To: Design team
Subject: Kick-off, four-wheel travel mobility scooter

We need a four-wheel travel mobility scooter for people who can walk a few steps but not round a shop. They drive it on pavements and indoors, then a partner puts it in the car. Plan for 12,000 a year.

Targets:
- Rider up to 120 kg, with 3 kg of shopping.
- Comes apart without tools into six loads at most, none over 20 kg. Complete with battery: 38 kg at most.
- Ready to drive: 1,400 mm long and 650 mm wide at most.
- Turning radius 1,550 mm at most, to the outer edge of the front tyre.
- Ground clearance at least 25 mm, for door thresholds.
- Speed up to the 4 mph (6.44 km/h) pavement limit. It must climb and hold on a 1 in 10 ramp, at reduced speed if need be.
- Range 12 km on the level.
- Removable lithium battery of 300 Wh at most, the airline limit. Our 24 V charger has a three-pin XLR plug.
- The rider must be able to get on from either side, with the seat turned 90 degrees and the armrest out of the way.
- Release controls need 60 N at most.
- A puncture must not strand the rider.

Loads to survive: 400 N backward on the backrest, 400 N down on one armrest, 300 N fore and aft on the handles, and 1,180 N on one side of the footboard when the rider steps on.

It will meet showers, wet pavements and car boots. It must stop by itself when the rider lets go.

We run a fabrication, plastics and assembly works, with regular suppliers for castings, forgings, extrusions, sheet metal, machining, heat treatment, coating, upholstery, rubber, electronics and drive units.

**Design reasoning**

**What the scooter has to carry**

The rider weighs 1,180 N, the shopping 30 N and the scooter, at 34.3 kg, 336 N. On a 1 in 10 ramp the 1,546 N pull back with about 154 N. The handles are the hardest case: 300 N acts 563 mm above the tiller hinge.

**1. Five loads instead of one**

A folding scooter is one lift of up to 38 kg, against the 20 kg allowed. I split it into seat, battery box, basket, front section and rear section.

The rear section has two 6 mm hook plates that reach under a 22 mm cross tube of the front frame. Its bridge tube, 133.5 mm higher, leans on two gussets. With the rider over the seat post, 959 N passes through the joint 110 mm ahead of the rear axle, so 959 × 110 / 133.5 = 790 N presses the bridge tube on the gussets. The rider's weight closes the joint. A sprung latch over a 10 mm peg keeps it closed when the scooter is lifted, and ledges under the bridge tube stop the hooks dropping.

**2. Turning without losing the footwell**

An axle pivoted at its centre is simpler. But turned 46 degrees, with wheels 210 mm from the centre, it swings one wheel 210 × sin 46 = 151 mm back into the footwell. Separate knuckles keep the wheels near their places.

Two tie rods join the stem arm to knuckle arms of 55 mm. At the stops the inner wheel stands at 52 degrees and the outer at 40.5. With a wheelbase of 855 mm the outer tyre edge runs at 855 / sin 40.5 + 62 + 27 = 1,406 mm.

**3. A light frame that can be stepped on**

Two 30 × 30 × 4 mm rails of 6061-T6 weigh about 1.5 kg. Steel rails of the same outside with 2 mm walls would weigh 2.4 kg. Three 22 × 4 mm cross tubes carry the footboard.

If the whole 1,180 N lands on one of them at its deck screw, 60 mm outside the rail, the stress is 1,180 × 60 / 874 mm³ = 81 MPa. Beside a weld that is not aged afterwards, this alloy yields at about 115 MPa. But the footboard reaches about 150 mm outside the rail, where one tube alone would see 1,180 × 150 / 874 = 203 MPa. The deck's ribs must spread such a step over the tubes; how well they do is to be worked out before release, and the tubes made stronger if one takes over half.

**4. A tiller that tilts but does not slip**

The handle load puts 169 Nm on the hinge. Friction faces at a radius of 25 mm would need about 45 kN of clamping, out of reach of a hand wheel. Two rings of 24 face teeth take it as about 280 N a tooth. Their flanks lie at 43 degrees to the bolt, so with the same friction the hand wheel must still hold 6.8 kN × tan(43 - 8.5) = 4.7 kN, which is to be tested. The bolt takes this without being tightened to it: 60 N at the wheel's 41 mm rim clamps with 60 × 41 / (0.2 × 10) = 1.2 kN, and the other 3.5 kN stretch the M10 bolt only about 0.02 mm, against teeth 1.4 mm high. A spring parts the teeth when the wheel is loosened. The tiller tilts 45 degrees in steps of 15.

- Hinge halves: the upper spigot sees about 190 MPa at its first bolt hole. Die-cast aluminium yields near 160 MPa, so both are investment-cast in 42CrMo4.
- Column: 28 × 2 mm S355. At the cable hole, 300 × 421 / 679 mm³ = 186 MPa.
- Stem: at its lower cross hole, 300 × 625 / 351 mm³ = 534 MPa if it takes all the load. Mild steel would yield, so it is 42CrMo4, quenched and tempered, which yields at about 750 MPa. The edge of the hole sees more than this sum gives, so its fatigue life under repeated pulls still has to be calculated.

An index plunger locks the stem straight for carrying.

**5. Drive, brake and energy**

Two hub motors would need two power stages and two brakes. One bought transaxle holds motor, differential and spring brake, and stays in the rear section behind one blind-mate plug.

At 3,900 rpm and 22:1, tyres of 192 mm give 6.42 km/h. The ramp at that speed would take 154 N × 1.78 m/s = 274 W before losses, more than the motor's 270 W, so the scooter climbs more slowly. The centre-sprung throttle returns to zero when released, and the brake closes.

The battery is 24 V × 12 Ah = 288 Wh. If it has seven lithium-ion cells in series, though, its rated voltage is 25.2 V, which makes 302 Wh. It drops onto sprung contacts.

**6. Tyres without air, and a limit to tipping**

Solid tyres of microcellular polyurethane cannot puncture. The rims are PA6-GF30; sintered steel inserts take the wheel keys at the rear.

Anti-tip rollers sit 150 mm behind the rear axle and 32 mm off the ground. They land at a tilt of 13 degrees, so the 5.7 degrees of the ramp's foot does not ground them.

In a bend they do not help. Full speed at full lock, with the midline about 0.85 m from the turning point, pulls sideways with 1.78² / 0.85 = 3.7 m/s²; with the mass about 670 mm up, the scooter tips at 9.81 × 210 / 670 = 3.1 m/s². So an inductive sensor on the axle beam looks down on a 20 mm wide finger of the stem arm, 36 mm from the stem's axis. Somewhere between 10 and 23 degrees of turn it loses the finger, and the controller halves the speed. At 23 degrees full speed pulls with 1.78² / 2.0 = 1.6 m/s², and at full lock half speed pulls with 0.9 m/s². The controller allows full speed only while the sensor reports the finger, so a broken wire also slows the scooter. This costs the sensor, its lead and two more poles in the plug. A quick turn of the tiller could outrun the slowing and tip the scooter. The controller must bring it below √(3.1 × 0.85) = 1.6 m/s before full lock; its deceleration has to be set for that, which is to be tested before release.

**7. A seat that turns and lifts off**

A spigot under the seat turns in a 38 × 2.2 mm steel post. A sprung lever drops into one of eight notches, 45 degrees apart. The post has three bolt heights.

The backrest load puts 199 Nm on the post at the top of its socket, and about 160 Nm at the highest bolt hole: 160,000 / 1,526 mm³ = 105 MPa, against 235 MPa. The armrests swing up 105 degrees.

**Making it at 12,000 a year**

- Frame tubes: sawn, drilled in jigs, welded and powder coated. Stock sections avoid tooling.
- Flat brackets and hooks: blanked; knuckles and seat plate also bent. Each has one thickness.
- Column, handle loops and arm tubes: CNC-bent, with straight ends for their joints.
- Stem: turned, welded to its arm, hardened, then ground for its bearings.
- Deck, rear shroud, battery box and console: injection-moulded ABS, with walls of about 3 to 3.5 mm and draft. The volume pays for tools that form bosses and ribs in one shot.
- Rims, seat pan, backrest and latch: injection-moulded PA6-GF30. Basket and bumper: PP.
- Tyres, cushion, grips and arm pads: moulded polyurethane foam.
- Bought: transaxle, controller, steering sensor, lithium pack, breaker, fuses, plugs, switches, throttle, bearings, rod ends, plunger and fasteners.

**Order of assembly**

1. Weld and coat the frames; finish the bearing seats and kingpin bores after welding.
2. Fit stem, bearings, steering sensor, knuckles, tie rods and front wheels.
3. Fit bumper, frame plug, deck and seat post.
4. Build the rear section: electrics, transaxle, rollers, shroud, wheels. Hook it on and fit the latch.
5. Build tiller and console, join them at the hinge, and hang the basket.
6. Build the battery box and drop it in.
7. Build the seat, lower it into the post and test.

**Check against the brief**

- Rider and shopping, 120 kg and 3 kg: to be tested.
- Six loads at most, no tools: met, five.
- No load over 20 kg: to be weighed.
- Complete mass 38 kg: 34.3 kg by calculation, with assumed masses for bought parts. To be confirmed on the scales.
- Length 1,400 mm: met, about 1,254 mm from basket to rollers.
- Width 650 mm: met, 587 mm over the arm pads.
- Turning radius 1,550 mm: met, 1,406 mm.
- Clearance 25 mm: 32 mm under the rollers, the lowest point, without a rider. How far the foam tyres sink under 120 kg is to be tested.
- Speed 6.44 km/h: to be tested. It is 6.42 km/h by calculation, a margin smaller than the spread of motors and tyres, so the controller's limit is set on each scooter.
- Ramp 1 in 10, climbing and holding: to be tested.
- Range 12 km: to be tested. The battery allows 24 Wh/km, a mean of 86 N including losses.
- Battery 300 Wh: not shown yet. It is 288 Wh at 24 V but 302 Wh at 25.2 V; the supplier must confirm the rating, or cut the pack to 11.9 Ah. XLR charging: met.
- Access from both sides: met. The seat turns past 90 degrees either way and the armrests lift.
- Release controls 60 N: by the springs alone about 7 N at the seat lever and 12 N at the latch. Friction, the steering-lock plunger, the brake-release lever and the force to loosen the hand wheel are to be tested.
- No punctures: met.
- Backrest, armrest, handle and footboard loads: to be tested. The sums above cover single sections, and a one-sided step loads the nearer rail more than the other; its bending and twist are to be worked out first.
- Showers: to be tested. Stopping on release: provided by throttle and brake, distance to be tested.

Trade-offs I accept: the rollers add about 40 mm of length. The small tyres feel kerbs more. The armrests have one width. The tiller tilts only 45 degrees, so the front section still stands about 700 mm high and must lie down in a low boot.

design.py (build123d, millimetres) builds the pieces and their assembly, and ends with product, the parts list, where each made piece names the folder of its shop programs. Its other words: bodies: what moves as one, the first standing still; joins: how the copies of a body hold; joints: a tree, each at 0 in the pose drawn; stops: copies that meet at the end of a range; loops: pins that close a linkage; rolls: how it runs on the floor; springs: their two ends; cables: drawn only; order: each copy with the way it comes from, and how far; show: about six seconds of the product at work; along: threaded on before the wire is fixed; carries: the load of its use; yearly: how many are made in a year; spec: the ratings, loads, sizes and flows of such a product. Part 1 of 3:

FILE: design.py
"""Four-wheel travel mobility scooter. x runs across, y toward the rear; the front axle lies at y = 0."""
from collections import namedtuple
from functools import cache
from math import acos, copysign, cos, pi, radians, sin, tan

from build123d import *


SIDES = (1, -1)  # the rider's left, then right
X, Y, Z = Vector(1, 0, 0), Vector(0, 1, 0), Vector(0, 0, 1)
WALL = 3.5  # large mouldings
THIN = 3  # small mouldings

# Wheels
WHEELBASE, HALF_TRACK, TYRE_R = 855, 210, 96
RIM_R, RIM_SEAT, RIM_FACE, RIM_PART, RIM_BACK = 67, 62.5, 25.5, 22, -24
RIM_BEAD, TYRE_DENSITY = 65, 0.5  # the inner flange, and g/cm3 of microcellular polyurethane
HUB_IN, HUB_OUT, CAP_SEAT = -21, 5, 17
SIPES, SPOKES = 48, 3
INSERT_D, INSERT_ROOT, INSERT_TIP, INSERT_TEETH, INSERT_BAND = 26, 29.5, 33, 9, (HUB_IN + 3, HUB_OUT - 3)

# Frames
FRAME_Z, FRAME_H, RAIL_X, RAIL_END = 89, 30, 75, 765
FRAME_LOW, FRAME_TOP = FRAME_Z - FRAME_H / 2, FRAME_Z + FRAME_H / 2
BEAM_W, KINGPIN_X, KINGPIN_H, KINGPIN_TUBE_D = 50, 148, 50.6, 22
BEARER_YS, BEARER_D, BEARER_HALF, DECK_SCREW_X = (250, 360, 470), 22, 175, 150
COUPLING_Y, POST_Y, SOCKET_D, SOCKET_TOP, POST_PIN_Z = 745, 695, 45, 274, 200
LOOP_D, LOOP_X, LOOP_Y, LOOP_R, BUMPER_SCREW_X, BUMPER_FACE = 19, 68, -80, 43, 21, -98
HOOK_X, HOOK_T, HOOK_SLOT, GUSSET_T = 92, 6, 23, 5
REAR_RAIL_X, REAR_RAIL_Z, REAR_RAIL_TOP, TAIL_Y = HOOK_X + HOOK_T + 15, 68.5, 81, 943.5
BRIDGE_Y, BRIDGE_Z, BRIDGE_TOP, PANEL_Y = 772.5, 222.5, 235, 785
LATCH_Z, PEG_Y, LATCH_SPRING_Y, LATCH_SWING = 264, 740, 805, 13
FOOT_BOLTS = WHEELBASE - 36, WHEELBASE + 36
ROLLER_Y, ROLLER_Z, ROLLER_R, ROLLER_W, FORK_T = WHEELBASE + 150, 57, 25, 29, 5  # the anti-tip rollers land at a tilt of 13 degrees
MOTOR_Y, MOTOR_Z, FREEWHEEL_X, FREEWHEEL_SWING = 868, 158, -132, 12
CONTROLLER_Z, CONTROLLER_EAR, PLUG_Z, PLUG_YS, SOCKET_EAR = 190, 62, 126, (729, 743), 30
CONTACT_Y, CONTACT_PITCH, FUSE_XS, FUSE_Z = 660, 30, (52, 76), 138

# Steering
HEAD_D, HEAD_LOW, HEAD_TOP, LOCK_Z, LOCK_TRAVEL = 40, 72, 212, 192, 5
STEM_D, STEM_SLIDE_D, STEM_TOP, STEM_PIN_D, STEM_COLLAR_D, STEM_THREAD = 20, 19.98, 269, 18.5, 23, (213, 230)
LINK_T, KNUCKLE_GAP, KNUCKLE_REACH, SLEEVE_D = 5, 53.2, 36, 13.95
LINK_Z = TYRE_R - KNUCKLE_GAP / 2 - LINK_T
BALL_Z, ARM_R, ARM_HOLE_X, ARM_HALF, STEER, STOP_Y = LINK_Z - 6.1, 55, 11, 21, 46, 4
STOP_X = (ARM_HALF + 6 + STOP_Y * sin(radians(STEER))) / cos(radians(STEER))
SENSOR_Y, SENSOR_Z, FINGER_HALF = -36, LINK_Z + LINK_T + 1, 10  # the steering sensor looks down on a finger of the stem arm

# Tiller
HINGE_Z, HINGE_R, LOWER_W, UPPER_W, HINGE_FLOOR, HINGE_TEETH, TOOTH_H = 303, 28, 34, 19, 5, 24, 1.4
LOWER_BOLTS, UPPER_BOLTS, GROMMET_Z = (-62, -43), (48, 70), 142
COLUMN_D, COLUMN_LEAN, COLUMN_FOOT, COLUMN_KNEE, COLUMN_BEND, COLUMN_R, COLUMN_UPPER = 28, 2.5, 36, 360, 13.5, 150, 200
TILLER = Pos(0, 0, HINGE_Z) * Rot(-COLUMN_LEAN, 0, 0)
HANDLE = Pos(0, 88, 866) * Rot(-9, 0, 0)
BAR_D, BAR_HALVES, LOOP_SPAN, HANDLE_D, GRIP_D = 22.225, (90, 48), 114, 19, 28  # the bars are 7/8 inch tube
HANDLE_KNEE, HANDLE_SWEEP, HANDLE_R = 99, 28, 38
HANDLE_SLANT = (LOOP_SPAN - 2 * HANDLE_R) / sin(radians(HANDLE_SWEEP))
HANDLE_ENDS, GRIP_ENDS, COLLAR_X, COLLAR_BOLT_X = (45, 8), (92, 49), (41.5, 91), 68
SEAM, HEAD_PLATE_T, CONSOLE_TOP, HOOD_TOP = -BAR_D / 2, 3, 38, 50
PLATE_LOW = SEAM - HEAD_PLATE_T
CONSOLE_SCREWS = [(s * x, y) for x, y in ((14, 30), (22, 90)) for s in SIDES]
METER_Y, DIAL_Y, KEY_Y, HORN_Y, THROTTLE_Y, THROTTLE_SWING = 0, 63, 91, 117, 55, 12
COLUMN_HOLE_Y = -24.6
BOARD_Z, BOARD_SIZE, BOARD_HOLE_X, BOARD_T = 25, (48, 40), 19, 1.6
BOARD_PLUGS = (-5, -16), (-8, 15.5)  # pin 1 of the harness plug and of the controls' plug
LAMPS, WINDOW_D, WINDOW_T = [(4.5 * (k - 1.5), 1) for k in range(4)], 26, 1.5
CHARGER = Pos(31.55, 6, -58) * Rot(0, 100, 0)
CHARGER_D, CHARGER_DEEP, CHARGER_SCREWS = 24, 25, [(-9.5, -12), (9.5, 12)]  # XLR chassis socket, D size

# Basket
BASKET_LOW, BASKET_HIGH, BASKET_DRAFT = 514, 730, COLUMN_LEAN
SLOT_ROWS, SLOT_LOW, SLOT_PITCH, SLOT_H = 7, 540, 16.5, 8
HANGER_Y, HANGER_T, HANGER_BOLTS, STUD_X, STUD_Z = -44.8, 4, (245, 305), 34, 300
BASKET_BACK = (HANGER_Y - 0.3) / cos(radians(COLUMN_LEAN)) + (BASKET_LOW - HINGE_Z) * tan(radians(COLUMN_LEAN))

# Shrouds and battery box
DECK_CURVE = [(-110, 172), (-50, 208), (5, 218), (60, 207), (105, 183), (150, 156), (212, 134), (280, 128)]
DECK_END, DECK_END_Z, WELL_Z, TROUGH_Z = 730, 108.2, FRAME_TOP + WALL, 178
DECK_PLAN = [(86, -54), (212, -10, 40), (240, 36, 60), (240, 362, 12), (229, 378, 12), (227, DECK_END)]
SKIRT = [(10, 203), (45, 198, 60), (98, 149, 100), (172, 97, 220), (290, 94), (370, 96), (760, 81)]
# x, the crown's y, reach forward and back, height, fullness of the front, wall factor
COWL_ROWS = [(0, 780, 110, 220, 162, 3, 1), (50, 780, 110, 220, 162, 3, 1), (100, 783, 112, 216, 160, 3, 1), (145, 790, 115, 205, 154, 2.9, 1),
             (178, 806, 125, 187, 145, 2.5, 1.1), (206, 830, 126, 156, 134, 2.2, 1.3), (234, 856, 122, 124, 121, 2, 1.3)]
COWL_LOW, COWL_MOUTH, ARCH_R, COWL_SCREW_X, COWL_LUG_X = 111, (177, 724), 111, 65, 80
BOX_FRONT, BOX_SEAM_Z, BOX_SLOPE, BOX_DRAFT = 497, 166, 15.6, 3
BOX_PLAN = [(74, BOX_FRONT, 200), (168, 511, 22), (168, 716, 14), (36, 716, 8), (36, 652, 20)]
BOX_SCREWS = [(s * 138, y, z) for y, z in ((540, 190), (688, 212)) for s in SIDES]
CROWN, CROWN_R, GRAB_X, GRAB_Y, GRAB_PAD = (0, 755, -644), 900, 58, 588, 231
BEZEL_Z, BREAKER_X, BEZEL_SCREWS, BEZEL_H = 172, 25, [(-34, -14), (-2, -14)], 9
BREAKER_SEAT, BREAKER_BODY, BREAKER_TABS = BEZEL_H - 6.2, (29, 14, 32), 10
BEZEL = Pos(0, BOX_FRONT, BOX_SEAM_Z) * Rot(90 + BOX_DRAFT, 0, 0) * Pos(0, BEZEL_Z - BOX_SEAM_Z, 0)
PACK_Y, PACK_SIZE, PACK_LUG_X, PACK_Z = 582, (220, 72, 96), 120, 121

# Seat
POST_D, POST_LOW, SEAT_Z, SEAT_PLATE_T, SEAT_PLATE_HALF = 38, 150, 440, 3, 70
RING_Z, RING_R, RING_T, NOTCHES = 412, 34, 4, 8
SPINE_W, SPINE_H, SPIGOT_D, SPIGOT_BORE, SPIGOT_LOW, SPIGOT_SHOULDER = 50, 15, 33.7, 28, 340, RING_Z + RING_T + 2
LEVER_PIVOT, LEVER_X, LEVER_END, LUG_YS, LEVER_SWING = (-35, 750), -43, 495, (689, 720), 9
SEAT_BOLTS = [(s * 50, y) for y in (632, 724) for s in SIDES]
PAN_FLOOR = [(420, 481), (750, 438, 120), (892, 492, 60), (907, 580)]
CUSHION_HALF, CUSHION_Y, CUSHION_WAIST, SEAT_SEAM_X = 204, (432, 826), 508, 115
PAN_HALF, PAN_T, STOP_RIB_X, STOP_TOP, CHEEK_X = 212, 4, 191, 524, (172, 177.2)
BACK_PIVOT, BACK_LEAN, BACK_HALF, BACK_FLOOR, LEG_X, LEG_FRONT, LEG_KNEE, LEG_TAIL = (856, 543), 12, 208, -43, (177, 206.5), 14, -20, -36
LUMBAR, LUMBAR_R, BACK_TOP = (170, 29), 450, (400, -26)  # the face is straight across
BACK = Pos(0, *BACK_PIVOT) * Rot(90 - BACK_LEAN, 0, 0)
WINDOW = [(146, 86, 30), (168, 332, 30)]
MESH_T, MESH_HOLE, MESH_PITCH = 1, (5, 22), (8.5, 25)  # the openings of a knitted mesh
MESH_PLAN, RETAINER_PLAN = [(204.5, 34, 49), (204.5, 368, 67), (0, 379, 1200)], [(206, 32, 50), (206, 364.5, 68), (0, 375.5, 1200)]
RETAINER_W, RETAINER_T = 12, 3.6
MESH_PEGS, MESH_PEG_D, MESH_PEG_IN = 44, 3.6, 7
ARM_X, ARM_PIVOT, ARM_LEAN, ARM_DROP, ARM_D, ARM_WALL, ARM_BEND, ARM_END = 268, (862, 684), 6, 271, 22, 2.5, 60, 75
ARMS = Pos(0, *ARM_PIVOT) * Rot(-ARM_LEAN, 0, 0)
ARM_SOCKET_HALF, ARM_SOCKET_W, ARM_PIN_X, ARM_BOLT_X = 175, 28.6, 100, 160  # 1 1/8 inch square tube
REST_WEB, REST_T, REST_HALF, REST_SCREWS, REST_TOP = 20, 3, 14.4, (-215, -105), 38
REST_PLAN = [(25, -320, 14), (25, 20, 10)]


# ---------------------------------------------------------------- shapes that many pieces use

def both(half):
    """A symmetric outline from its half at +x."""
    return [*half, *[(-p[0], *p[1:]) for p in reversed(half) if p[0]]]


def corners(points):
    flat = [Vector(p[0], p[1]) for p in points]
    return [(b, (a - b).normalized(), (c - b).normalized(), p[2] if len(p) > 2 else 0)
            for a, b, c, p in zip(flat[-1:] + flat, flat, flat[1:] + flat[:1], points)]


def outline(points, plane=Plane.XY):
    """A closed wire through corners (x, y) or (x, y, radius)."""
    ends, edges = [], []
    for b, u, v, r in corners(points):
        half = acos(u.dot(v)) / 2
        ends.append((b + u * (r / tan(half)), b + (u + v).normalized() * (r / sin(half) - r), b + v * (r / tan(half))) if r else (b, None, b))
    for (a, m, b), after in zip(ends, ends[1:] + ends[:1]):
        if m is not None:
            edges.append(Edge.make_three_point_arc(a, m, b))
        edges.append(Edge.make_line(b, after[0]))
    return plane * Wire(edges)


def inset(points, by):
    """The outline moved inward."""
    way = copysign(1, sum(a[0] * b[1] - a[1] * b[0] for a, b in zip(points, points[1:] + points[:1])))
    moved = []
    for b, u, v, r in corners(points):
        m, n = u.cross(Z) * way, Z.cross(v) * way
        p = b + (m + n) * (by / (1 + m.dot(n)))
        moved.append((p.X, p.Y, r and max(r - by * way * copysign(1, v.cross(u).Z), 0.8)))
    return moved


def rect(x0, x1, y0, y1, r=0):
    return [(x0, y0, r), (x1, y0, r), (x1, y1, r), (x0, y1, r)]


def stack(*levels, ruled=True):
    """A loft through (height or plane, outline)."""
    return Solid.make_loft([outline(p, at if isinstance(at, Plane) else Plane.XY.offset(at)) for at, p in levels], ruled)


def drafted(points, start, end, angle=1):
    """An outline that narrows on its way from one height to another."""
    return stack((start, points), (end, inset(points, abs(end - start) * tan(radians(angle)))))


def prism(points, start, end, plane=Plane.XY):
    return Solid.extrude(Face(outline(points, plane.offset(start))), plane.z_dir * (end - start))


def across(points, x0, x1):
    """A side outline (y, z) that runs along x."""
    return prism(points, x0, x1, Plane.YZ)


def along(points, y0, y1):
    """A front outline (x, z) that runs along y."""
    return prism(points, -y1, -y0, Plane.XZ)


def turned(points):
    """An outline (radius, z) revolved about z."""
    return Solid.revolve(Face(outline(points, Plane.XZ)), 360, Axis.Z)


def peg(at, way, length, d, end_d=None):
    """A cylinder, or a cone that ends at another diameter."""
    plane = Plane(at, z_dir=way)
    return Solid.make_cone(d / 2, end_d / 2, length, plane) if end_d else Solid.make_cylinder(d / 2, length, plane)


def six_sides(flats):
    return [(flats * cos(k * pi / 3) / 3 ** 0.5, flats * sin(k * pi / 3) / 3 ** 0.5) for k in range(6)]


def hexagon(flats, start, end):
    return prism(six_sides(flats), start, end)


def pair(shape):
    return [shape, shape.mirror(Plane.YZ)]


def ring_of(shape, count, start=0):
    return [shape.rotate(Axis.Z, start + 360 * k / count) for k in range(count)]


def cut(shapes):
    add(shapes, mode=Mode.SUBTRACT)


def keep(shape):
    add(shape, mode=Mode.INTERSECT)


def oval(half, y0, y1, n, lift, count=48):
    """A closed curve between an ellipse (n = 2) and a rectangle; lift(x, y) gives its height."""
    points = []
    for k in range(count):
        turn = 2 * pi * k / count
        u, v = cos(turn + 0.09 * sin(4 * turn)), sin(turn + 0.09 * sin(4 * turn))
        reach = (abs(u) ** n + abs(v) ** n) ** (-1 / n)
        x, y = half * u * reach, (y0 + y1) / 2 + (y1 - y0) / 2 * v * reach
        points.append(Vector(x, y, lift(x, y)))
    return Wire([Edge.make_spline(points, periodic=True, parameters=list(range(count + 1)))])


Drill = namedtuple("Drill", "at way d depth tap pitch", defaults=(False, None))
Bar = namedtuple("Bar", "axis section start end holes", defaults=((),))
Plate = namedtuple("Plate", "t points holes drills", defaults=((), ()))  # holes: (x, y, d)
Channel = namedtuple("Channel", "t half y0 y1 flanges holes flange_holes drills", defaults=((), (), ()))  # flanges: (y, height) at +x and -x


def drill(holes):
    """Drilled holes, each with the drill's point; a tapped one has its thread's diameter."""
    for h in holes:
        cut(Plane(h.at, z_dir=h.way) * turned([(0, -0.6), (h.d / 2, -0.6), (h.d / 2, h.depth), (0, h.depth + 0.3 * h.d)]))


def moulding(skin, room, holes=()):
    with BuildPart() as piece:
        add(skin)
        cut(room)
        drill(holes)
    return piece.part


def box_tube(w, h, wall):
    return {"type": "box", "w": w, "h": h, "wall": wall, "r": wall + 0.5}


def tube(d, wall):
    return {"type": "tube", "d": d, "wall": wall}


def rod(d):
    return {"type": "round", "d": d}


def sawn(bar):
    s = bar.section
    with BuildPart() as piece:
        with BuildSketch({"X": Plane.YZ, "Y": Plane.ZX, "Z": Plane.XY}[bar.axis].offset(bar.start)):
            if s["type"] == "box":
                RectangleRounded(s["w"], s["h"], s["r"])
                RectangleRounded(s["w"] - 2 * s["wall"], s["h"] - 2 * s["wall"], s["r"] - s["wall"], mode=Mode.SUBTRACT)
            else:
                Circle(s["d"] / 2)
            if s["type"] == "tube":
                Circle(s["d"] / 2 - s["wall"], mode=Mode.SUBTRACT)
        extrude(amount=bar.end - bar.start)
        drill(bar.holes)
    return piece.part


def blanked(plate):
    with BuildPart() as piece:
        with BuildSketch():
            add(Face(outline(plate.points)))
            for x, y, d in plate.holes:
                with Locations((x, y)):
                    Circle(d / 2, mode=Mode.SUBTRACT)
        extrude(amount=plate.t, dir=Z)
        drill(plate.drills)
    return piece.part


def folded(c):
    """A channel along y: the web lies on z = 0, and the flanges rise from bends with an inner radius of one thickness."""
    outer, root = c.half + c.t, 2 * c.t
    with BuildPart() as piece:
        add(along(both([(outer, 0, root), (outer, root + 0.01), (c.half, root + 0.01), (c.half, c.t, c.t)]), c.y0, c.y1))
        for s, flange in zip(SIDES, c.flanges):
            add(across([(c.y0, root), *flange, (c.y1, root)], s * c.half, s * outer))
        for x, y, d in c.holes:
            cut(peg((x, y, 0), Z, c.t, d))
        for y, z, d in c.flange_holes:
            cut(peg((-outer, y, z), X, 2 * outer, d))
        drill(c.drills)
    return piece.part


def bent(path, d, wall=0):
    with BuildPart() as piece:
        with BuildSketch(Plane(path @ 0, z_dir=path % 0)):
            Circle(d / 2)
            if wall:
                Circle(d / 2 - wall, mode=Mode.SUBTRACT)
        sweep(path=path)
    return piece.part


def route(radius, *points):
    with BuildLine() as path:
        FilletPolyline(*points, radius=radius)
    return path.wire()


# ---------------------------------------------------------------- front frame

BEAM = Bar("X", box_tube(BEAM_W, FRAME_H, 2.5), -KINGPIN_X - 15, KINGPIN_X + 15,
           [Drill((x, 0, 15), -Z, d + 0.2, 31) for x, d in ((0, HEAD_D), (KINGPIN_X, KINGPIN_TUBE_D), (-KINGPIN_X, KINGPIN_TUBE_D))])
RAIL = Bar("Y", box_tube(FRAME_H, 30, 4), BEAM_W / 2, RAIL_END, [Drill((15, y, 0), -X, BEARER_D + 0.2, 31) for y in (*BEARER_YS, COUPLING_Y)]
           + [Drill((0, CONTACT_Y + s * CONTACT_PITCH / 2, 15), -Z, 4, 6) for s in SIDES])
BEARER = Bar("X", tube(BEARER_D, 4), -BEARER_HALF, BEARER_HALF, [Drill((s * DECK_SCREW_X, 0, 11), -Z, 5.5, 23) for s in SIDES])
COUPLING_TUBE = Bar("X", tube(BEARER_D, 3), -HOOK_X - 10, HOOK_X + 10)  # welded inboard of the rails only, so the hooks sit on clean tube
SEAT_BEARER = Bar("X", box_tube(60, FRAME_H, 4), 15 - RAIL_X, RAIL_X - 15, [Drill((0, 0, 15), -Z, SOCKET_D + 0.2, 31)])
SEAT_SOCKET = Bar("Z", tube(SOCKET_D, 3.3), FRAME_LOW - 3, SOCKET_TOP, [Drill((0, SOCKET_D / 2, POST_PIN_Z), -Y, 8.2, SOCKET_D + 1)])
KINGPIN_TUBE = Bar("Z", rod(KINGPIN_TUBE_D), -KINGPIN_H / 2, KINGPIN_H / 2, [Drill((0, 0, KINGPIN_H / 2), -Z, 16, KINGPIN_H + 1)])
STOP_POST = Bar("Z", rod(12), -8.5, 0)
LOCK_BOSS = Bar("Y", rod(20), -40, -14.5, [Drill((0, -40, 0), Y, 12, 30, True, 1.5)])
SENSOR_PLATE = Plate(6, both([(12, SENSOR_Y - 10, 6), (12, -BEAM_W / 2)]), (), [Drill((0, SENSOR_Y, 6), -Z, 8, 8, True, 1)])
LATCH_PEG = Bar("X", rod(10), -40, 40)
LEDGE = [(754, 186, 8), (771, 199, 3), (771, 207.5, 2.5), (760, 209.5, 2.5)]  # under the bridge tube, so that the latched hooks cannot drop off their tube
GUSSET = Plate(GUSSET_T, [(683, FRAME_TOP, 2), (724, FRAME_TOP, 4), (754, 110, 4), *LEDGE, (760, 236, 2), (755, 244, 4), (755, 276, 8), (683, 276, 4)],
               [(PEG_Y, LATCH_Z - 1, 10.2), *[(y, PLUG_Z, 5.5) for y in PLUG_YS]])
LOOP_HOLES = [Drill((s * BUMPER_SCREW_X, LOOP_Y - LOOP_D / 2, 0), Y, 4, 5) for s in SIDES]
HEAD_TUBE_HOLES = [Drill((0, -HEAD_D / 2, LOCK_Z), Y, 20.2, 12)]
BEARING_D, BEARING_SEAT, BEARING_W, SEAT_LEAD = 32, 31.98, 7, 0.5  # 6804, in an N7 seat


def make_axle_beam(): return sawn(BEAM)
def make_rail(): return sawn(RAIL)
def make_deck_bearer(): return sawn(BEARER)
def make_coupling_tube(): return sawn(COUPLING_TUBE)
def make_seat_bearer(): return sawn(SEAT_BEARER)
def make_seat_socket(): return sawn(SEAT_SOCKET)
def make_kingpin_tube(): return sawn(KINGPIN_TUBE)
def make_stop_post(): return sawn(STOP_POST)
def make_lock_boss(): return sawn(LOCK_BOSS)
def make_latch_peg(): return sawn(LATCH_PEG)
def make_gusset(): return blanked(GUSSET)
def make_sensor_plate(): return blanked(SENSOR_PLATE)


def make_nose_loop():
    with BuildPart() as loop:
        add(bent(route(LOOP_R, (LOOP_X, -BEAM_W / 2), (LOOP_X, LOOP_Y), (-LOOP_X, LOOP_Y), (-LOOP_X, -BEAM_W / 2)), LOOP_D, 2.5))
        drill(LOOP_HOLES)
    return loop.part

def make_head_tube():
    with BuildPart() as head:
        add(peg((0, 0, HEAD_LOW), Z, HEAD_TOP - HEAD_LOW, HEAD_D))
        cut(peg((0, 0, 0), Z, HEAD_TOP, 28))
        for end, way in ((HEAD_LOW, Z), (HEAD_TOP, -Z)):
            cut(peg((0, 0, end), way, BEARING_W, BEARING_SEAT))
            cut(peg((0, 0, end), way, SEAT_LEAD, BEARING_SEAT + 2 * SEAT_LEAD, BEARING_SEAT))
        drill(HEAD_TUBE_HOLES)
    return head.part


@cache
def bumper():
    """Skin and room; z points forward from the face of the nose loop."""
    deep = LOOP_Y - LOOP_D / 2 - BUMPER_FACE
    with BuildPart() as skin:
        add(stack((-27, rect(-80, 80, -13.5, 13.5, 4)), (-4, rect(-73, 73, -13, 13, 4)), (deep - 2, rect(-62, 62, -12.6, 12.6, 4)), (deep, rect(-58, 58, -10.5, 10.5, 3))))
        cut([peg((s * BUMPER_SCREW_X, 0, THIN), Z, 8, 10, 10.6) for s in SIDES])  # screw wells
    with BuildPart() as room:
        add(stack((-27, rect(-77, 77, -10.5, 10.5, 1.5)), (-5, rect(-70, 70, -10, 10, 1.5)), (deep - THIN, rect(-59, 59, -9.6, 9.6, 1.5))))
        add(prism(rect(-200, 200, -100, 100), -100, -26))
        cut([peg((s * BUMPER_SCREW_X, 0, 0), Z, 8, 15, 15.6) for s in SIDES])
        add([peg((s * BUMPER_SCREW_X, 0, -1), Z, 5, 5.5) for s in SIDES])
    return skin.part, room.part


def make_bumper(): return moulding(*bumper())

# ---------------------------------------------------------------- steering

STEM_HOLES = [*[Drill((0, -STEM_PIN_D / 2, HINGE_Z + z), Y, 5.2, 20) for z in LOWER_BOLTS], Drill((0, -STEM_D / 2, LOCK_Z), Y, 6.5, 4.5)]
STEM_PROFILE = [(STEM_PIN_D / 2 - 1, STEM_TOP), (STEM_PIN_D / 2, STEM_TOP - 1), (STEM_PIN_D / 2, STEM_THREAD[1] + 0.75), (STEM_SLIDE_D / 2, STEM_THREAD[1]),
                (STEM_SLIDE_D / 2, HEAD_LOW + BEARING_W + 2), (STEM_D / 2, HEAD_LOW + BEARING_W + 1),  # only the lower bearing is tight
                (STEM_D / 2, HEAD_LOW), (STEM_COLLAR_D / 2, HEAD_LOW), (STEM_COLLAR_D / 2, LINK_Z - 3)]
STEM_ARM = Plate(LINK_T, both([(FINGER_HALF, SENSOR_Y - 6, 3), (FINGER_HALF, -21, 1), (ARM_HALF, -21, 9), (ARM_HALF, ARM_R + 11, 9)]), [(0, 0, STEM_COLLAR_D + 0.2)],
                 [Drill((s * ARM_HOLE_X, ARM_R, LINK_T), -Z, 6.1, 8) for s in SIDES])
STUB_COLLAR, STUB_END, STUB_D = HALF_TRACK + HUB_IN - KINGPIN_X - KNUCKLE_REACH, 50, 11.98
WHEEL_SPACER = Bar("Z", tube(16, 1.8), 0, HUB_OUT - HUB_IN - 16)
KINGPIN_SLEEVE = Bar("Z", tube(14, 1.9), 0, KNUCKLE_GAP)  # the kingpin clamps it in the clevis, and it turns in the bushes


def knuckle(side):
    """A clevis round the end of the axle beam; its lower leg is the steering arm."""
    leg, half = KNUCKLE_REACH, KNUCKLE_GAP / 2
    upper = [(-17, leg + 16, 15), (17, leg + 16, 15)]
    lower = [(-17, leg + 16, 15), (ARM_R + 11, leg + 11, 9), (ARM_R + 11, leg - 11, 9), (17, leg - 14, 5)]
    return Channel(LINK_T, half, -17, 17, (upper, lower)[::side], [(0, 0, 12.2)], (),
                   [Drill((half + LINK_T, 0, leg), -X, 10.1, KNUCKLE_GAP + 11), Drill((-side * (half + LINK_T), ARM_R, leg), X * side, 6.1, 8)])


def make_left_knuckle(): return folded(knuckle(1))
def make_right_knuckle(): return folded(knuckle(-1))
def make_stem_arm(): return blanked(STEM_ARM)
def make_wheel_spacer(): return sawn(WHEEL_SPACER)


def make_kingpin_sleeve():
    with BuildPart() as sleeve:
        add(sawn(KINGPIN_SLEEVE))
        keep(peg((0, 0, 0), Z, KNUCKLE_GAP, SLEEVE_D))
    return sleeve.part


def make_stem():
    with BuildPart() as stem:
        add(turned([(0, STEM_TOP), *STEM_PROFILE, (0, STEM_PROFILE[-1][1])]))
        drill(STEM_HOLES)
    return stem.part


def make_stub_axle():
    with BuildPart() as axle:
        add(peg((0, 0, 1 - LINK_T), Z, LINK_T - 1 + STUB_END, STUB_D))
        add(peg((0, 0, 0), Z, STUB_COLLAR, 17))  # bears on the inner ring only
    return axle.part


# ---------------------------------------------------------------- wheels

TYRE_BED = [(RIM_BEAD, RIM_BACK), (RIM_BEAD, RIM_BACK + 2.5), (RIM_SEAT - 0.5, RIM_BACK + 3), (RIM_SEAT - 0.3, RIM_PART - 0.6), (RIM_R, RIM_PART)]  # between two flanges


@cache
def spoked_rim():
    with BuildPart() as rim:
        add(turned([(58.3, RIM_PART), (59, RIM_BACK), *TYRE_BED, (RIM_R - 0.2, RIM_FACE, 1), (61.5, RIM_FACE), (61, RIM_FACE - 1), (58.6, RIM_FACE - 1)]))
        add(ring_of(drafted([(12, -13), (57.5, -19), (60.6, 0), (57.5, 19), (12, 13)], RIM_PART, RIM_FACE - 1, 8), SPOKES))
        add(ring_of(drafted(rect(11, 60.9, -2.1, 2.1), RIM_PART, HUB_IN + 3), SPOKES))  # webs behind the spokes
        for s in SIDES:
            add(ring_of(drafted([(14.6, s * 12.9), (57.6, s * 18.6), (58.6, s * 15.7), (16.2, s * 10.1)], RIM_PART, 8), SPOKES))
        cut(ring_of(drafted(rect(46, 55, -10, 10, 2), RIM_FACE, RIM_PART + 1.3, 10), SPOKES))  # dimples
        add(turned([(0, 1), (20.1, 1), (20.5, RIM_PART), (20.3, RIM_FACE), (0, RIM_FACE)]))
        cut(turned([(0, HUB_OUT), (CAP_SEAT - 0.4, HUB_OUT), (CAP_SEAT, RIM_PART - 2), (CAP_SEAT, 30), (0, 30)]))
    return rim.part


def make_front_rim():
    with BuildPart() as rim:
        add(spoked_rim())
        add(peg((0, 0, HUB_IN), Z, 23, 34.6, 35.2))
        cut([peg((0, 0, HUB_IN), Z, 8, 27.92), peg((0, 0, HUB_OUT), -Z, 8, 27.92), peg((0, 0, HUB_IN), Z, 26, 26, 25.5)])  # seats for two 6001 bearings
    return rim.part


def insert_teeth(start, end):
    with BuildPart() as band:
        add(peg((0, 0, start), Z, end - start, INSERT_ROOT))
        add(ring_of(prism(rect(INSERT_D / 2, INSERT_TIP / 2, -2.5, 2.5, 1), start, end), INSERT_TEETH))
    return band.part


def insert_body():
    return peg((0, 0, HUB_IN), Z, HUB_OUT - HUB_IN, INSERT_D) + insert_teeth(*INSERT_BAND)


def keyed_bore(start, end):
    """For the 17 mm half shaft and its 5 x 5 key, DIN 6885."""
    return peg((0, 0, start), Z, end - start, 17.04) + prism(rect(7, 10.8, -2.51, 2.51), start, end)


def make_hub_insert():
    with BuildPart() as insert:
        add(insert_body())
        cut(keyed_bore(HUB_IN, HUB_OUT))
    return insert.part


def make_rear_rim():
    with BuildPart() as rim:
        add(spoked_rim())
        add(peg((0, 0, HUB_IN), Z, 23, 37.4, 38))
        cut(insert_body())
    return rim.part


def make_tyre():
    tread = [(TYRE_R, 2.2), (TYRE_R - 2.5, 3), (TYRE_R - 2.5, 4.6), (TYRE_R, 5.4), (TYRE_R, 7.5), (TYRE_R - 3, 24, 9), (76, 27.5, 15)]
    sipe = along([(TYRE_R + 1, 7.5), (TYRE_R - 2.5, 7.5), (TYRE_R - 4.5, 18), (TYRE_R - 12, 28), (TYRE_R + 1, 28)], -1.3, 1.3)  # square to the tread
    with BuildPart() as tyre:
        add(turned([*[(p[0], -p[1], *p[2:]) for p in reversed(tread)], *tread, (RIM_R + 0.2, RIM_FACE), *reversed(TYRE_BED)]))
        cut(ring_of(sipe, SIPES) + ring_of(sipe.mirror(Plane.XY), SIPES, 180 / SIPES))
    return tyre.part


def make_hub_cap():
    with BuildPart() as cap:
        add(turned([(0, 0.6), (CAP_SEAT - 2, 0), (CAP_SEAT - 1.9, -2.9), (CAP_SEAT + 0.1, -2.9), (CAP_SEAT + 0.1, 0), (20.3, 0), (20, 2, 1.2), (0, 3)]))
    return cap.part


def make_roller():
    half = ROLLER_W / 2
    with BuildPart() as roller:
        add(turned([(5.3, -half), (8.2, -half), (8.5, -1.7), (ROLLER_R - 3.6, -1.7), (ROLLER_R - 3.3, -half + 2), (ROLLER_R - 0.3, -half + 2, 1.5), (ROLLER_R, 0), (5.15, 0)]))
        mirror(about=Plane.XY)
    return roller.part


# ---------------------------------------------------------------- rear frame

REAR_RAIL = Bar("Y", box_tube(25, 30, 3), COUPLING_Y + 14, TAIL_Y + 12.5, [Drill((0, y, 12.5), -Z, 8.5, 26) for y in FOOT_BOLTS])
TAIL_TUBE = Bar("X", box_tube(25, 30, 2.5), -REAR_RAIL_X - 10, REAR_RAIL_X + 10, [Drill((s * COWL_LUG_X, 4, 15), -Z, 4, 5) for s in SIDES])
BRIDGE = Bar("X", box_tube(25, 25, 3), -HOOK_X, HOOK_X, [Drill((s * COWL_SCREW_X, 0, 12.5), -Z, 5.5, 26) for s in SIDES])
LATCH_POST = Bar("Z", box_tube(60, 20, 2.5), BRIDGE_TOP, LATCH_Z + 9, [Drill((30, 0, LATCH_Z), -X, 6.2, 61)])
HOOK_FRONT, HOOK_BACK, HOOK_FLOOR = COUPLING_Y - HOOK_SLOT / 2, COUPLING_Y + HOOK_SLOT / 2, FRAME_Z - BEARER_D / 2
HOOK_PLATE = Plate(HOOK_T, [(720, 54, 5), (835, 54, 5), (835, 87, 5), (815, 92, 15), (PANEL_Y + 8, BRIDGE_TOP + 4, 3), (HOOK_BACK, BRIDGE_TOP + 4, 3),
                            (HOOK_BACK, HOOK_FLOOR, 11.2), (HOOK_FRONT, HOOK_FLOOR, 11.2), (HOOK_FRONT, 90, 2), (HOOK_FRONT - 2.5, 94, 2), (726, 94, 3), (720, 81, 8)])
HEAT_PLATE = Plate(3, rect(-HOOK_X, HOOK_X, 112, BRIDGE_TOP - 5, 4),
                   [(0, PLUG_Z, 16), *[(x, FUSE_Z, 12.2) for x in FUSE_XS], *[(s * x, z, 4) for s in SIDES for x, z in ((SOCKET_EAR, PLUG_Z), (CONTROLLER_EAR, CONTROLLER_Z))]])
ROLLER_FORK = Plate(FORK_T, [(910, 54, 4), (960, 54, 30), (ROLLER_Y + 14, ROLLER_Z - 17, 12), (ROLLER_Y + 14, ROLLER_Z + 11, 12), (965, 78, 40), (910, 78, 4)], [(ROLLER_Y, ROLLER_Z, 10.2)])
LATCH_STOP_Y = BRIDGE_Y + LATCH_POST.section["h"] / 2 + 0.1
LATCH_HOLES = [Drill((35, BRIDGE_Y, LATCH_Z), -X, 6.2, 71)]


def make_rear_rail(): return sawn(REAR_RAIL)
def make_tail_tube(): return sawn(TAIL_TUBE)
def make_bridge_tube(): return sawn(BRIDGE)
def make_latch_post(): return sawn(LATCH_POST)
def make_hook_plate(): return blanked(HOOK_PLATE)
def make_heat_plate(): return blanked(HEAT_PLATE)
def make_roller_fork(): return blanked(ROLLER_FORK)


@cache
def latch():
    """Skin and room: two hooks drop over the peg on the seat socket."""
    top = [(700, 240), (722, 283, 8), (765, 285, 30), (785, 279, 20), (842, 273, 4), (850, 240)]
    with BuildPart() as skin:
        add(drafted(rect(-35, 35, 722, 842, 5), 250, 290, 0.6))
        keep(across(top, -40, 40))
    with BuildPart() as room:
        add(drafted(rect(-31, 31, 700, 838, 2), 245, 290, 0.6))
        keep(across([(690, 230), *inset(top, THIN)[1:-1], (860, 230)], -40, 40))
        add(across([(600, 100), (600, 270), (722, 270), (730, 260.5), (PEG_Y - 5.2, 260.5), (PEG_Y - 5, LATCH_Z + 4, 5), (PEG_Y + 6, LATCH_Z + 4, 5), (PEG_Y + 12, 255, 4),
                    (783, 255, 6), (795, 267, 10), (950, 270), (950, 100)], -200, 200))
        cut(peg((0, LATCH_SPRING_Y, 270), Z, 6, 4.4, 4.6))  # spring peg
        cut(drafted(rect(-25, 25, LATCH_STOP_Y, LATCH_STOP_Y + 2.4), 280, LATCH_Z + 5))  # rests on the post while the sections are apart
    return skin.part, room.part


def make_latch(): return moulding(*latch(), LATCH_HOLES)


# ---------------------------------------------------------------- shrouds

def under_deck(drop):
    """All that lies lower than the deck's top face by more than drop."""
    curve = Edge.make_spline([Vector(-300, *p) for p in DECK_CURVE], tangents=[Vector(0, 1, 0.7), Vector(0, DECK_END - DECK_CURVE[-1][0], DECK_END_Z - DECK_CURVE[-1][1])])
    points = [curve @ (k / 16) + (curve % (k / 16)).cross(X) * drop for k in range(17)]
    top = Edge.make_spline(points, tangents=[curve % 0, curve % 1])
    end = points[-1] + (curve % 1) * 480
    rest = [points[-1], end, Vector(-300, end.Y, 40), Vector(-300, points[0].Y, 40), points[0]]
    return Solid.extrude(Face(Wire([top, *[Edge.make_line(a, b) for a, b in zip(rest, rest[1:])]])), X * 600)


def deck_body(wall):
    nose = [(60, [(0, -105), (81, -84, 3), (92, -45), (92, 0)]), (165, [(0, -88), (77, -73, 3), (88, -45), (88, 0)]), (TROUGH_Z, [(0, -64), (72, -62, 3), (86, -44), (86, 0)])]
    plan = both(DECK_PLAN[:-1] + [(DECK_PLAN[-1][0], DECK_END + 4 * wall)])
    with BuildPart() as body:
        add(drafted(inset(plan, wall), 60 - wall, 230, 1.2))
        keep(under_deck(wall))
        if not wall:
            fillet([e for e in body.edges() if e.bounding_box().min.Z > 100 and abs(e.center().X) > 90 and e.center().Y < DECK_END - 5], 4)
        cut(stack((TROUGH_Z - wall, rect(-70 - wall, 70 + wall, -130, 200)), (230, rect(-92 - wall, 92 + wall, -140, 210))))
        add(stack(*[(z - wall * (0.5 if z == 165 else 1), inset(both(half), wall * (0.3 if z == TROUGH_Z else 1))) for z, half in nose]))
        cut(drafted(inset(both([(74, BOX_FRONT - 1, 200), (169, 510, 23), (169, 800)]), -wall), 135, WELL_Z - wall, 2))  # well for the battery box
    return body.part


@cache
def deck():
    """Skin and room of the deck with its nose and wheel arches."""
    first, last, low = BEARER_YS[0], BEARER_YS[-1], FRAME_Z + BEARER_D / 2
    step = (last - first) / 6
    with BuildPart() as treads:
        add(prism(both([(200, 135, 20), (222, 210, 60), (222, 355, 12), (140, 484, 12)]), 100, 200))  # foot mat
        for k in range(7):
            add(pair(prism(rect(108, 170 + 6 * k, -16 + 9 * k, -11 + 9 * k, 2), 190, 230)))
        keep(under_deck(-1))
        cut(under_deck(1.5))
    with BuildPart() as skin:
        add(deck_body(0))
        add(treads.part)
        add(pair(stack((107, rect(170.7, 175.2, 622, 722)), (229, rect(171.9, 174, 702, 719)))))  # cheeks beside the battery box
    with BuildPart() as room:
        add(deck_body(WALL))
        cut([peg((s * DECK_SCREW_X, y, low), Z, 30, 9.4, 10.1) for y in BEARER_YS for s in SIDES])
        for x in (RAIL_X - 8, 8 - RAIL_X):  # ribs that stand on the rails
            cut(drafted(rect(x - 1.6, x + 1.6, 125, 490), 175, FRAME_TOP, 0.6) & under_deck(2))
        for x in (DECK_SCREW_X - 22, DECK_SCREW_X + 20):  # a grid of ribs on the bearers carries the footboard out to its skirt
            cut(pair(drafted(rect(x - 1.5, x + 1.5, first - step, last + 20), 135, low, 0.6)))
        cut([rib for k in range(-1, 7) for rib in pair(drafted(rect(RAIL_X + 22, 240, first + k * step - 1.5, first + k * step + 1.5), 135, low, 0.6))])
        add([peg((s * DECK_SCREW_X, y, 98), Z, 30, 4.3, 3.7) & under_deck(THIN) for y in BEARER_YS for s in SIDES])
        add(along(both([(400, 0), (400, 206), (142, 201, 50), (90, 172, 50), (78, 113)]), -300, 12))
        add(prism(rect(-400, 400, -300, 900), 0, 80))
        add(pair(across([(10, 0), *SKIRT, (900, 0)], 125, 400)))
        add(drafted(both([(13, -48, 6), (26, -22, 10), (26, 22, 10), (10, 52, 8)]), 160, 200, 2))  # round the head tube
        add(drafted(rect(-33, 33, 664, 780, 10), 90, 120, 2))  # round the seat socket
        add([peg((RAIL_X, CONTACT_Y + s * CONTACT_PITCH / 2, 100), Z, 9, 5.5) for s in SIDES] + [peg((RAIL_X - 23, CONTACT_Y - 12, 100), Z, 9, 10)])
    return skin.part, room.part


def make_deck(): return moulding(*deck())


def cowl_body(wall):
    wires = []
    for x, crown, fore, aft, high, n, factor in [(-r[0], *r[1:]) for r in COWL_ROWS[:0:-1]] + COWL_ROWS:
        points = []
        for k in range(17):
            u, v, power = -cos(pi * k / 16), sin(pi * k / 16), n if k < 8 else 2
            reach = (abs(u) ** power + abs(v) ** power) ** (-1 / power)
            lean = 4 * (1 - v * reach) * u
            points.append(Vector(x, crown + ((fore if k < 8 else aft) - wall * factor) * u * reach + lean, TYRE_R + (high - wall * factor ** 0.5) * v * reach))
        wires.append(Wire([Edge.make_spline(points, parameters=list(range(17))), Edge.make_line(points[-1], points[0])]))
    with BuildPart() as body:
        add(Solid.make_loft(wires))
        keep(drafted(inset(both([(230, 600), (230, 886, 20), (172, 941, 30)]), wall), 90, 270, 1))
    return body.part


@cache
def cowl():
    """Skin and room of the rear shroud with its mudguards."""
    x, y = COWL_MOUTH
    with BuildPart() as seam:
        add(pair(prism([(128, 715), (128, 800, 30), (160, 945), (162, 945), (130, 800, 28), (130, 715)], 150, 270)))
        cut(cowl_body(0.8))
    with BuildPart() as skin:
        add(cowl_body(0))
        cut(seam.part)
        add(pair(drafted(rect(COWL_LUG_X - 10, COWL_LUG_X + 10, 939, TAIL_Y + 12, 4), COWL_LOW - 2, COWL_LOW + WALL, 2)))
        add([peg((0, LATCH_SPRING_Y, 255), Z, 3, 14, 13.6), peg((0, LATCH_SPRING_Y, 258), Z, 4, 4.6, 4.4)])  # seat of the latch spring
    with BuildPart() as room:
        add(cowl_body(THIN))
        cut([peg((s * COWL_SCREW_X, BRIDGE_Y, BRIDGE_TOP), Z, 21, 9.4, 10) for s in SIDES])
        add([peg((s * COWL_SCREW_X, BRIDGE_Y, 234), Z, 20, 4.25, 3.85) for s in SIDES])
        add(prism(rect(-400, 400, 500, 1100), 0, COWL_LOW))
        add(pair(peg((176, WHEELBASE, TYRE_R), X, 200, 2 * ARCH_R, 2 * ARCH_R + 6)))
        add(drafted(both([(x + 1.6, 550), (x + 1.6, y + 1.6, 8), (41, y + 1.6), (41, 794, 6)]), 100, 280, 0.6))
        add(drafted(rect(FREEWHEEL_X - 4, FREEWHEEL_X + 4, 836, 877, 2), 215, 265, 1))
        add([peg((s * COWL_LUG_X, TAIL_Y + 4, 105), Z, 11, 5.5) for s in SIDES])
    return skin.part, room.part


def make_rear_shroud(): return moulding(*cowl())


# ---------------------------------------------------------------- battery box

BOX_SEAM = Plane((0, BOX_FRONT, BOX_SEAM_Z), X, Vector(0, -sin(radians(BOX_SLOPE)), cos(radians(BOX_SLOPE))))
LID_TOP, LID_INSET = 262, 8
TUB_HOLES = [Drill((BEZEL * Pos(x, y, 0)).position, Plane(BEZEL).z_dir * -1, 3.4, 5) for x, y in BEZEL_SCREWS]
PACK_SCREWS = [(s * PACK_LUG_X, PACK_Y) for s in SIDES]
CONTACT_SCREWS = [(RAIL_X, CONTACT_Y + s * 33) for s in SIDES]


def seam_outline(by):
    return [(x, (y - BOX_FRONT) / cos(radians(BOX_SLOPE)), r) for x, y, r in inset(both(BOX_PLAN), by)]


def crown(wall):
    return Pos(*CROWN) * Rot(0, 90, 0) * Rot(0, 0, 90) * Solid.make_sphere(CROWN_R - wall, angle1=-90, angle2=90)

def breaker_notch(mouth, floor):
    """Room for the breaker's body, half in the tub and half in the lid."""
    half = BREAKER_BODY[0] / 2 + 1
    return along([(BREAKER_X - half - 0.6, mouth), (BREAKER_X - half, floor), (BREAKER_X + half, floor), (BREAKER_X + half + 0.6, mouth)], BOX_FRONT - 2, BOX_FRONT + 10)


@cache
def tub():
    plan, lean = both(BOX_PLAN), (BOX_SEAM_Z - WELL_Z) * tan(radians(BOX_DRAFT))
    wells = [peg((x, y, WELL_Z + 1), Z, z - WELL_Z - 1, 19, 15.4) for x, y, z in BOX_SCREWS]
    with BuildPart() as skin:
        add(stack((WELL_Z, inset(plan, lean)), (BOX_SEAM, seam_outline(0))))
        add(wells)
        cut([peg((x, y, WELL_Z), Z, z - WELL_Z - THIN, 13.6, 10) for x, y, z in BOX_SCREWS])
    with BuildPart() as room:
        add(stack((WELL_Z + THIN, inset(plan, lean * 0.95 + THIN)), (BOX_SEAM, seam_outline(THIN))))
        add(BOX_SEAM * prism(rect(-400, 400, -300, 500), 0, 400))
        cut(wells)
        cut([peg((x, y, WELL_Z + 1), Z, PACK_Z - WELL_Z - 1, 9.6, 9.2) for x, y in PACK_SCREWS + CONTACT_SCREWS])
        cut([drafted(rect(-105, 105, PACK_Y + s * 26 - 1.1, PACK_Y + s * 26 + 1.1), WELL_Z + 1, PACK_Z) for s in SIDES])  # the pack lies on two ribs
        add([peg((x, y, WELL_Z + 2), Z, 14, 4) for x, y in PACK_SCREWS + CONTACT_SCREWS])
        add([peg((x, y, z + 1), -Z, 5, 5.5) for x, y, z in BOX_SCREWS])
        add([drafted(rect(RAIL_X - 30.5, RAIL_X + 13, CONTACT_Y - 24, CONTACT_Y + 24, 2), WELL_Z + 5, WELL_Z - 1), breaker_notch(BEZEL_Z, BEZEL_Z - 15)])
    return skin.part, room.part

@cache
def lid():
    plan = both(BOX_PLAN)
    bosses = [peg((x, y, z), Z, 26, 9.4, 10.2) for x, y, z in BOX_SCREWS]
    with BuildPart() as skin:
        add(stack((BOX_SEAM, seam_outline(0)), (LID_TOP, inset(plan, LID_INSET))))
        keep(crown(0))
        fillet(skin.faces().filter_by(GeomType.SPHERE).edges(), 3.5)
        add(bosses)
    with BuildPart() as room:
        add(stack((BOX_SEAM, seam_outline(THIN)), (LID_TOP, inset(plan, LID_INSET + THIN))))
        keep(crown(THIN))
        add(BOX_SEAM * prism(rect(-400, 400, -300, 500), -400, 0))
        cut([peg((x, y, z), Z, 30, 9.4, 10.3) & crown(1) for x, y, z in BOX_SCREWS] + [peg((s * GRAB_X, GRAB_Y, GRAB_PAD), Z, 7, 10.5, 11) for s in SIDES])
        add([peg((x, y, z - 1), Z, 34, 4.3, 3.65) & crown(THIN) for x, y, z in BOX_SCREWS] + [peg((s * GRAB_X, GRAB_Y, GRAB_PAD - 1), Z, 14, 5.5, 5.2) for s in SIDES])
        add(breaker_notch(BEZEL_Z - 12, BEZEL_Z + 9))
    return skin.part, room.part


@cache
def grab_handle():
    foot, top = rect(-82, 82, 512, 622, 4), rect(-66, 66, 562, 610, 4)
    arch = along(both([(90, 200), (90, 268), (60, 276, 30), (0, 281, 500)]), 500, 630)
    with BuildPart() as skin:
        add(stack((214, foot), (282, top)))
        keep(arch)
    with BuildPart() as room:
        add(stack((214, inset(foot, 3.6)), (282, inset(top, 3.6))))
        keep(arch.moved(Pos(0, 0, -WALL)))
        add(along(both([(66, 150), (49, 269, 8), (0, 272, 400)]), 480, 650))
        cut([peg((s * GRAB_X, GRAB_Y, 230), Z, 44, 9.2, 10.2) for s in SIDES])
        add([peg((s * GRAB_X, GRAB_Y, 228), Z, 44, 4.45, 3.6) for s in SIDES] + [crown(0)])
    return skin.part, room.part


@cache
def bezel():
    plan, fold = rect(-57, 57, -27, 27, 26), BOX_SEAM_Z - BEZEL_Z
    with BuildPart() as skin:
        add(stack((-8, plan), (BEZEL_H - 2, inset(plan, 1)), (BEZEL_H, inset(plan, 3))))
        cut(drafted([(-47, -10, 9), (-24, -10, 4), (-18, -19, 4), (46, -19, 18), (46, 19, 18), (-18, 19, 4), (-24, 10, 4), (-47, 10, 9)], BEZEL_H + 0.1, BEZEL_H - 1, 20))
        cut(peg((BREAKER_X, 0, BREAKER_SEAT + 2.2), Z, 4, 24, 26))  # well round the button
    with BuildPart() as room:
        add(stack((-9, inset(plan, 2.5)), (BEZEL_H - 3.2, inset(plan, 3.5))))
        cut([peg((x, y, 0), Z, 7, 6, 6.3) for x, y in BEZEL_SCREWS] + [peg((BREAKER_X, 0, BREAKER_SEAT), Z, 4, 28, 30)])
        add(across([(-100, -100), (-100, 0), (fold, 0), (100, (fold - 100) * 0.135), (100, -100)], -200, 200))
        add([peg((x, y, -1), Z, 8.2, 2.3) for x, y in BEZEL_SCREWS] + [peg((BREAKER_X, 0, 0), Z, 12, 12.4)])
    return skin.part, room.part


def make_battery_tub(): return moulding(*tub(), TUB_HOLES)
def make_battery_lid(): return moulding(*lid())
def make_battery_handle(): return moulding(*grab_handle())
def make_battery_bezel(): return moulding(*bezel())


# ---------------------------------------------------------------- tiller

NECK_END, SPIGOT_END = LOWER_BOLTS[0] - 10, -UPPER_BOLTS[1] - 12
LOWER_HOLES = [Drill((0, NECK_END, 0), Y, STEM_PIN_D + 0.1, STEM_TOP - HINGE_Z - NECK_END + 0.2), *[Drill((14, y, 0), -X, 5.2, 29) for y in LOWER_BOLTS]]
UPPER_HOLES = [Drill((12, -y, 0), -X, 5.2, 25) for y in UPPER_BOLTS]
COLUMN_HOLES = [*[Drill((0, -14, z), Y, 5.2, 29) for z in UPPER_BOLTS], *[Drill((0, -14, z), Y, 6.5, 29) for z in HANGER_BOLTS], Drill((0, 14, GROMMET_Z), -Y, 10, 6)]
HANDLE_HOLES = [Drill((COLLAR_BOLT_X, 0, HANDLE_D / 2), -Z, 5.2, 20)]
FRONT_BAR = Bar("X", tube(BAR_D, 1.5), -BAR_HALVES[0], BAR_HALVES[0], [Drill((s * COLLAR_BOLT_X, 0, BAR_D / 2), -Z, 5.2, 23) for s in SIDES])
REAR_BAR = Bar("X", tube(BAR_D, 1.5), -BAR_HALVES[1], BAR_HALVES[1])
HEAD_PLATE = Plate(HEAD_PLATE_T, both([(18, -40, 12), (30, -5, 20), (30, 100, 20), (22, 126, 8)]),
                   [(0, -16.2, 29), (0, THROTTLE_Y, 10.2), (0, 80, 12), *[(x, y, 5.5) for x, y in CONSOLE_SCREWS]])
HANGER = Plate(HANGER_T, both([(54, 222, 8), (54, 322, 6), (STUD_X + 8, 322, 2), (STUD_X + 4.2, 312), (STUD_X + 4.2, STUD_Z - 4, 4.1), (STUD_X - 4.2, STUD_Z - 4, 4.1),
                               (STUD_X - 4.2, 312), (STUD_X - 8, 322, 2)]), (), [Drill((0, z, HANGER_T), -Z, 6, 7, True) for z in HANGER_BOLTS])
STANDOFF = Bar("Y", tube(12, 2.7), HANGER_Y + HANGER_T, -COLUMN_D / 2)
CHARGER_HOLES = [Drill((CHARGER * Pos(x, y, 0)).position, Plane(CHARGER).z_dir * -1, d, 4) for x, y, d in [(0, 0, CHARGER_D), *[(*p, 2.3) for p in CHARGER_SCREWS]]]


def hinge_half(wide, neck, phase):
    """A drum with face teeth on z = 0, and a neck along -y."""
    inner = wide - HINGE_FLOOR
    tooth = across([(-1.6, 0), (-0.3, -TOOTH_H), (0.3, -TOOTH_H), (1.6, 0)], 23.6, 27)
    gap = across([(-1.6, 0), (-0.2, TOOTH_H + 0.1), (0.2, TOOTH_H + 0.1), (1.6, 0)], 22, 29)
    with BuildPart() as half:
        add(neck)
        add(pair(drafted([(9.5, -33), (13, -33), (26, -9), (9.5, -9)], 0, 6.5, 3)))  # gussets at the root of the neck
        cut(peg((0, 0, 0), -Z, 20, 2 * HINGE_R + 0.8, 2 * HINGE_R + 2))  # clears the other drum
        add(turned([(0, 0), (HINGE_R, 0), (HINGE_R - 0.8, wide, 3), (0, wide)]))
        cut(turned([(0, 0), (23.5, 0), (22.8, inner, 1.5), (0, inner)]))
        add(ring_of(tooth, HINGE_TEETH, phase))
        cut(ring_of(gap & peg((0, 0, 0), Z, 3, 2 * HINGE_R - 1.2), HINGE_TEETH, phase + 180 / HINGE_TEETH))
    return half.part


def neck(*points):
    return turned([(0, -24), *points]).rotate(Axis.X, -90)


def lower_hinge_casting():
    with BuildPart() as hinge:
        add(hinge_half(LOWER_W, neck((14, -24), (14, NECK_END), (8.9, NECK_END), (8.4, -30.6, 1), (0, -30.6)), 90))
        cut(peg((0, -31, 0), Y, 4.6, 16, 15.6) & along(rect(-9, 9, 3.2, 9), -32, -26))  # keeps the root of the neck thin
        cut(drafted(rect(-5.12, 5.12, -5.12, 5.12), LOWER_W, LOWER_W - 6, 2))  # for the square neck of an M10 carriage bolt, DIN 603
    return hinge.part


def upper_hinge_casting():
    with BuildPart() as hinge:
        spigot = neck((13, -24), (13, 5 - COLUMN_FOOT, 3), (11.9, 1 - COLUMN_FOOT, 4), (11.9, SPIGOT_END), (7, SPIGOT_END), (6.3, -30.6), (0, -30.6))
        add(hinge_half(UPPER_W, spigot, 90 + 180 / HINGE_TEETH - COLUMN_LEAN))
        cut(peg((0, -31, 0), Y, 4.6, 12.3, 12) & along(rect(-9, 9, 2.4, 9), -32, -26))  # keeps the root of the neck thin
        cut(peg((0, 0, UPPER_W - 6), Z, 7, 10.4, 11))
    return hinge.part


def make_lower_hinge():
    with BuildPart() as hinge:
        add(lower_hinge_casting())
        drill(LOWER_HOLES)
    return hinge.part


def make_upper_hinge():
    with BuildPart() as hinge:
        add(upper_hinge_casting())
        drill(UPPER_HOLES)
    return hinge.part
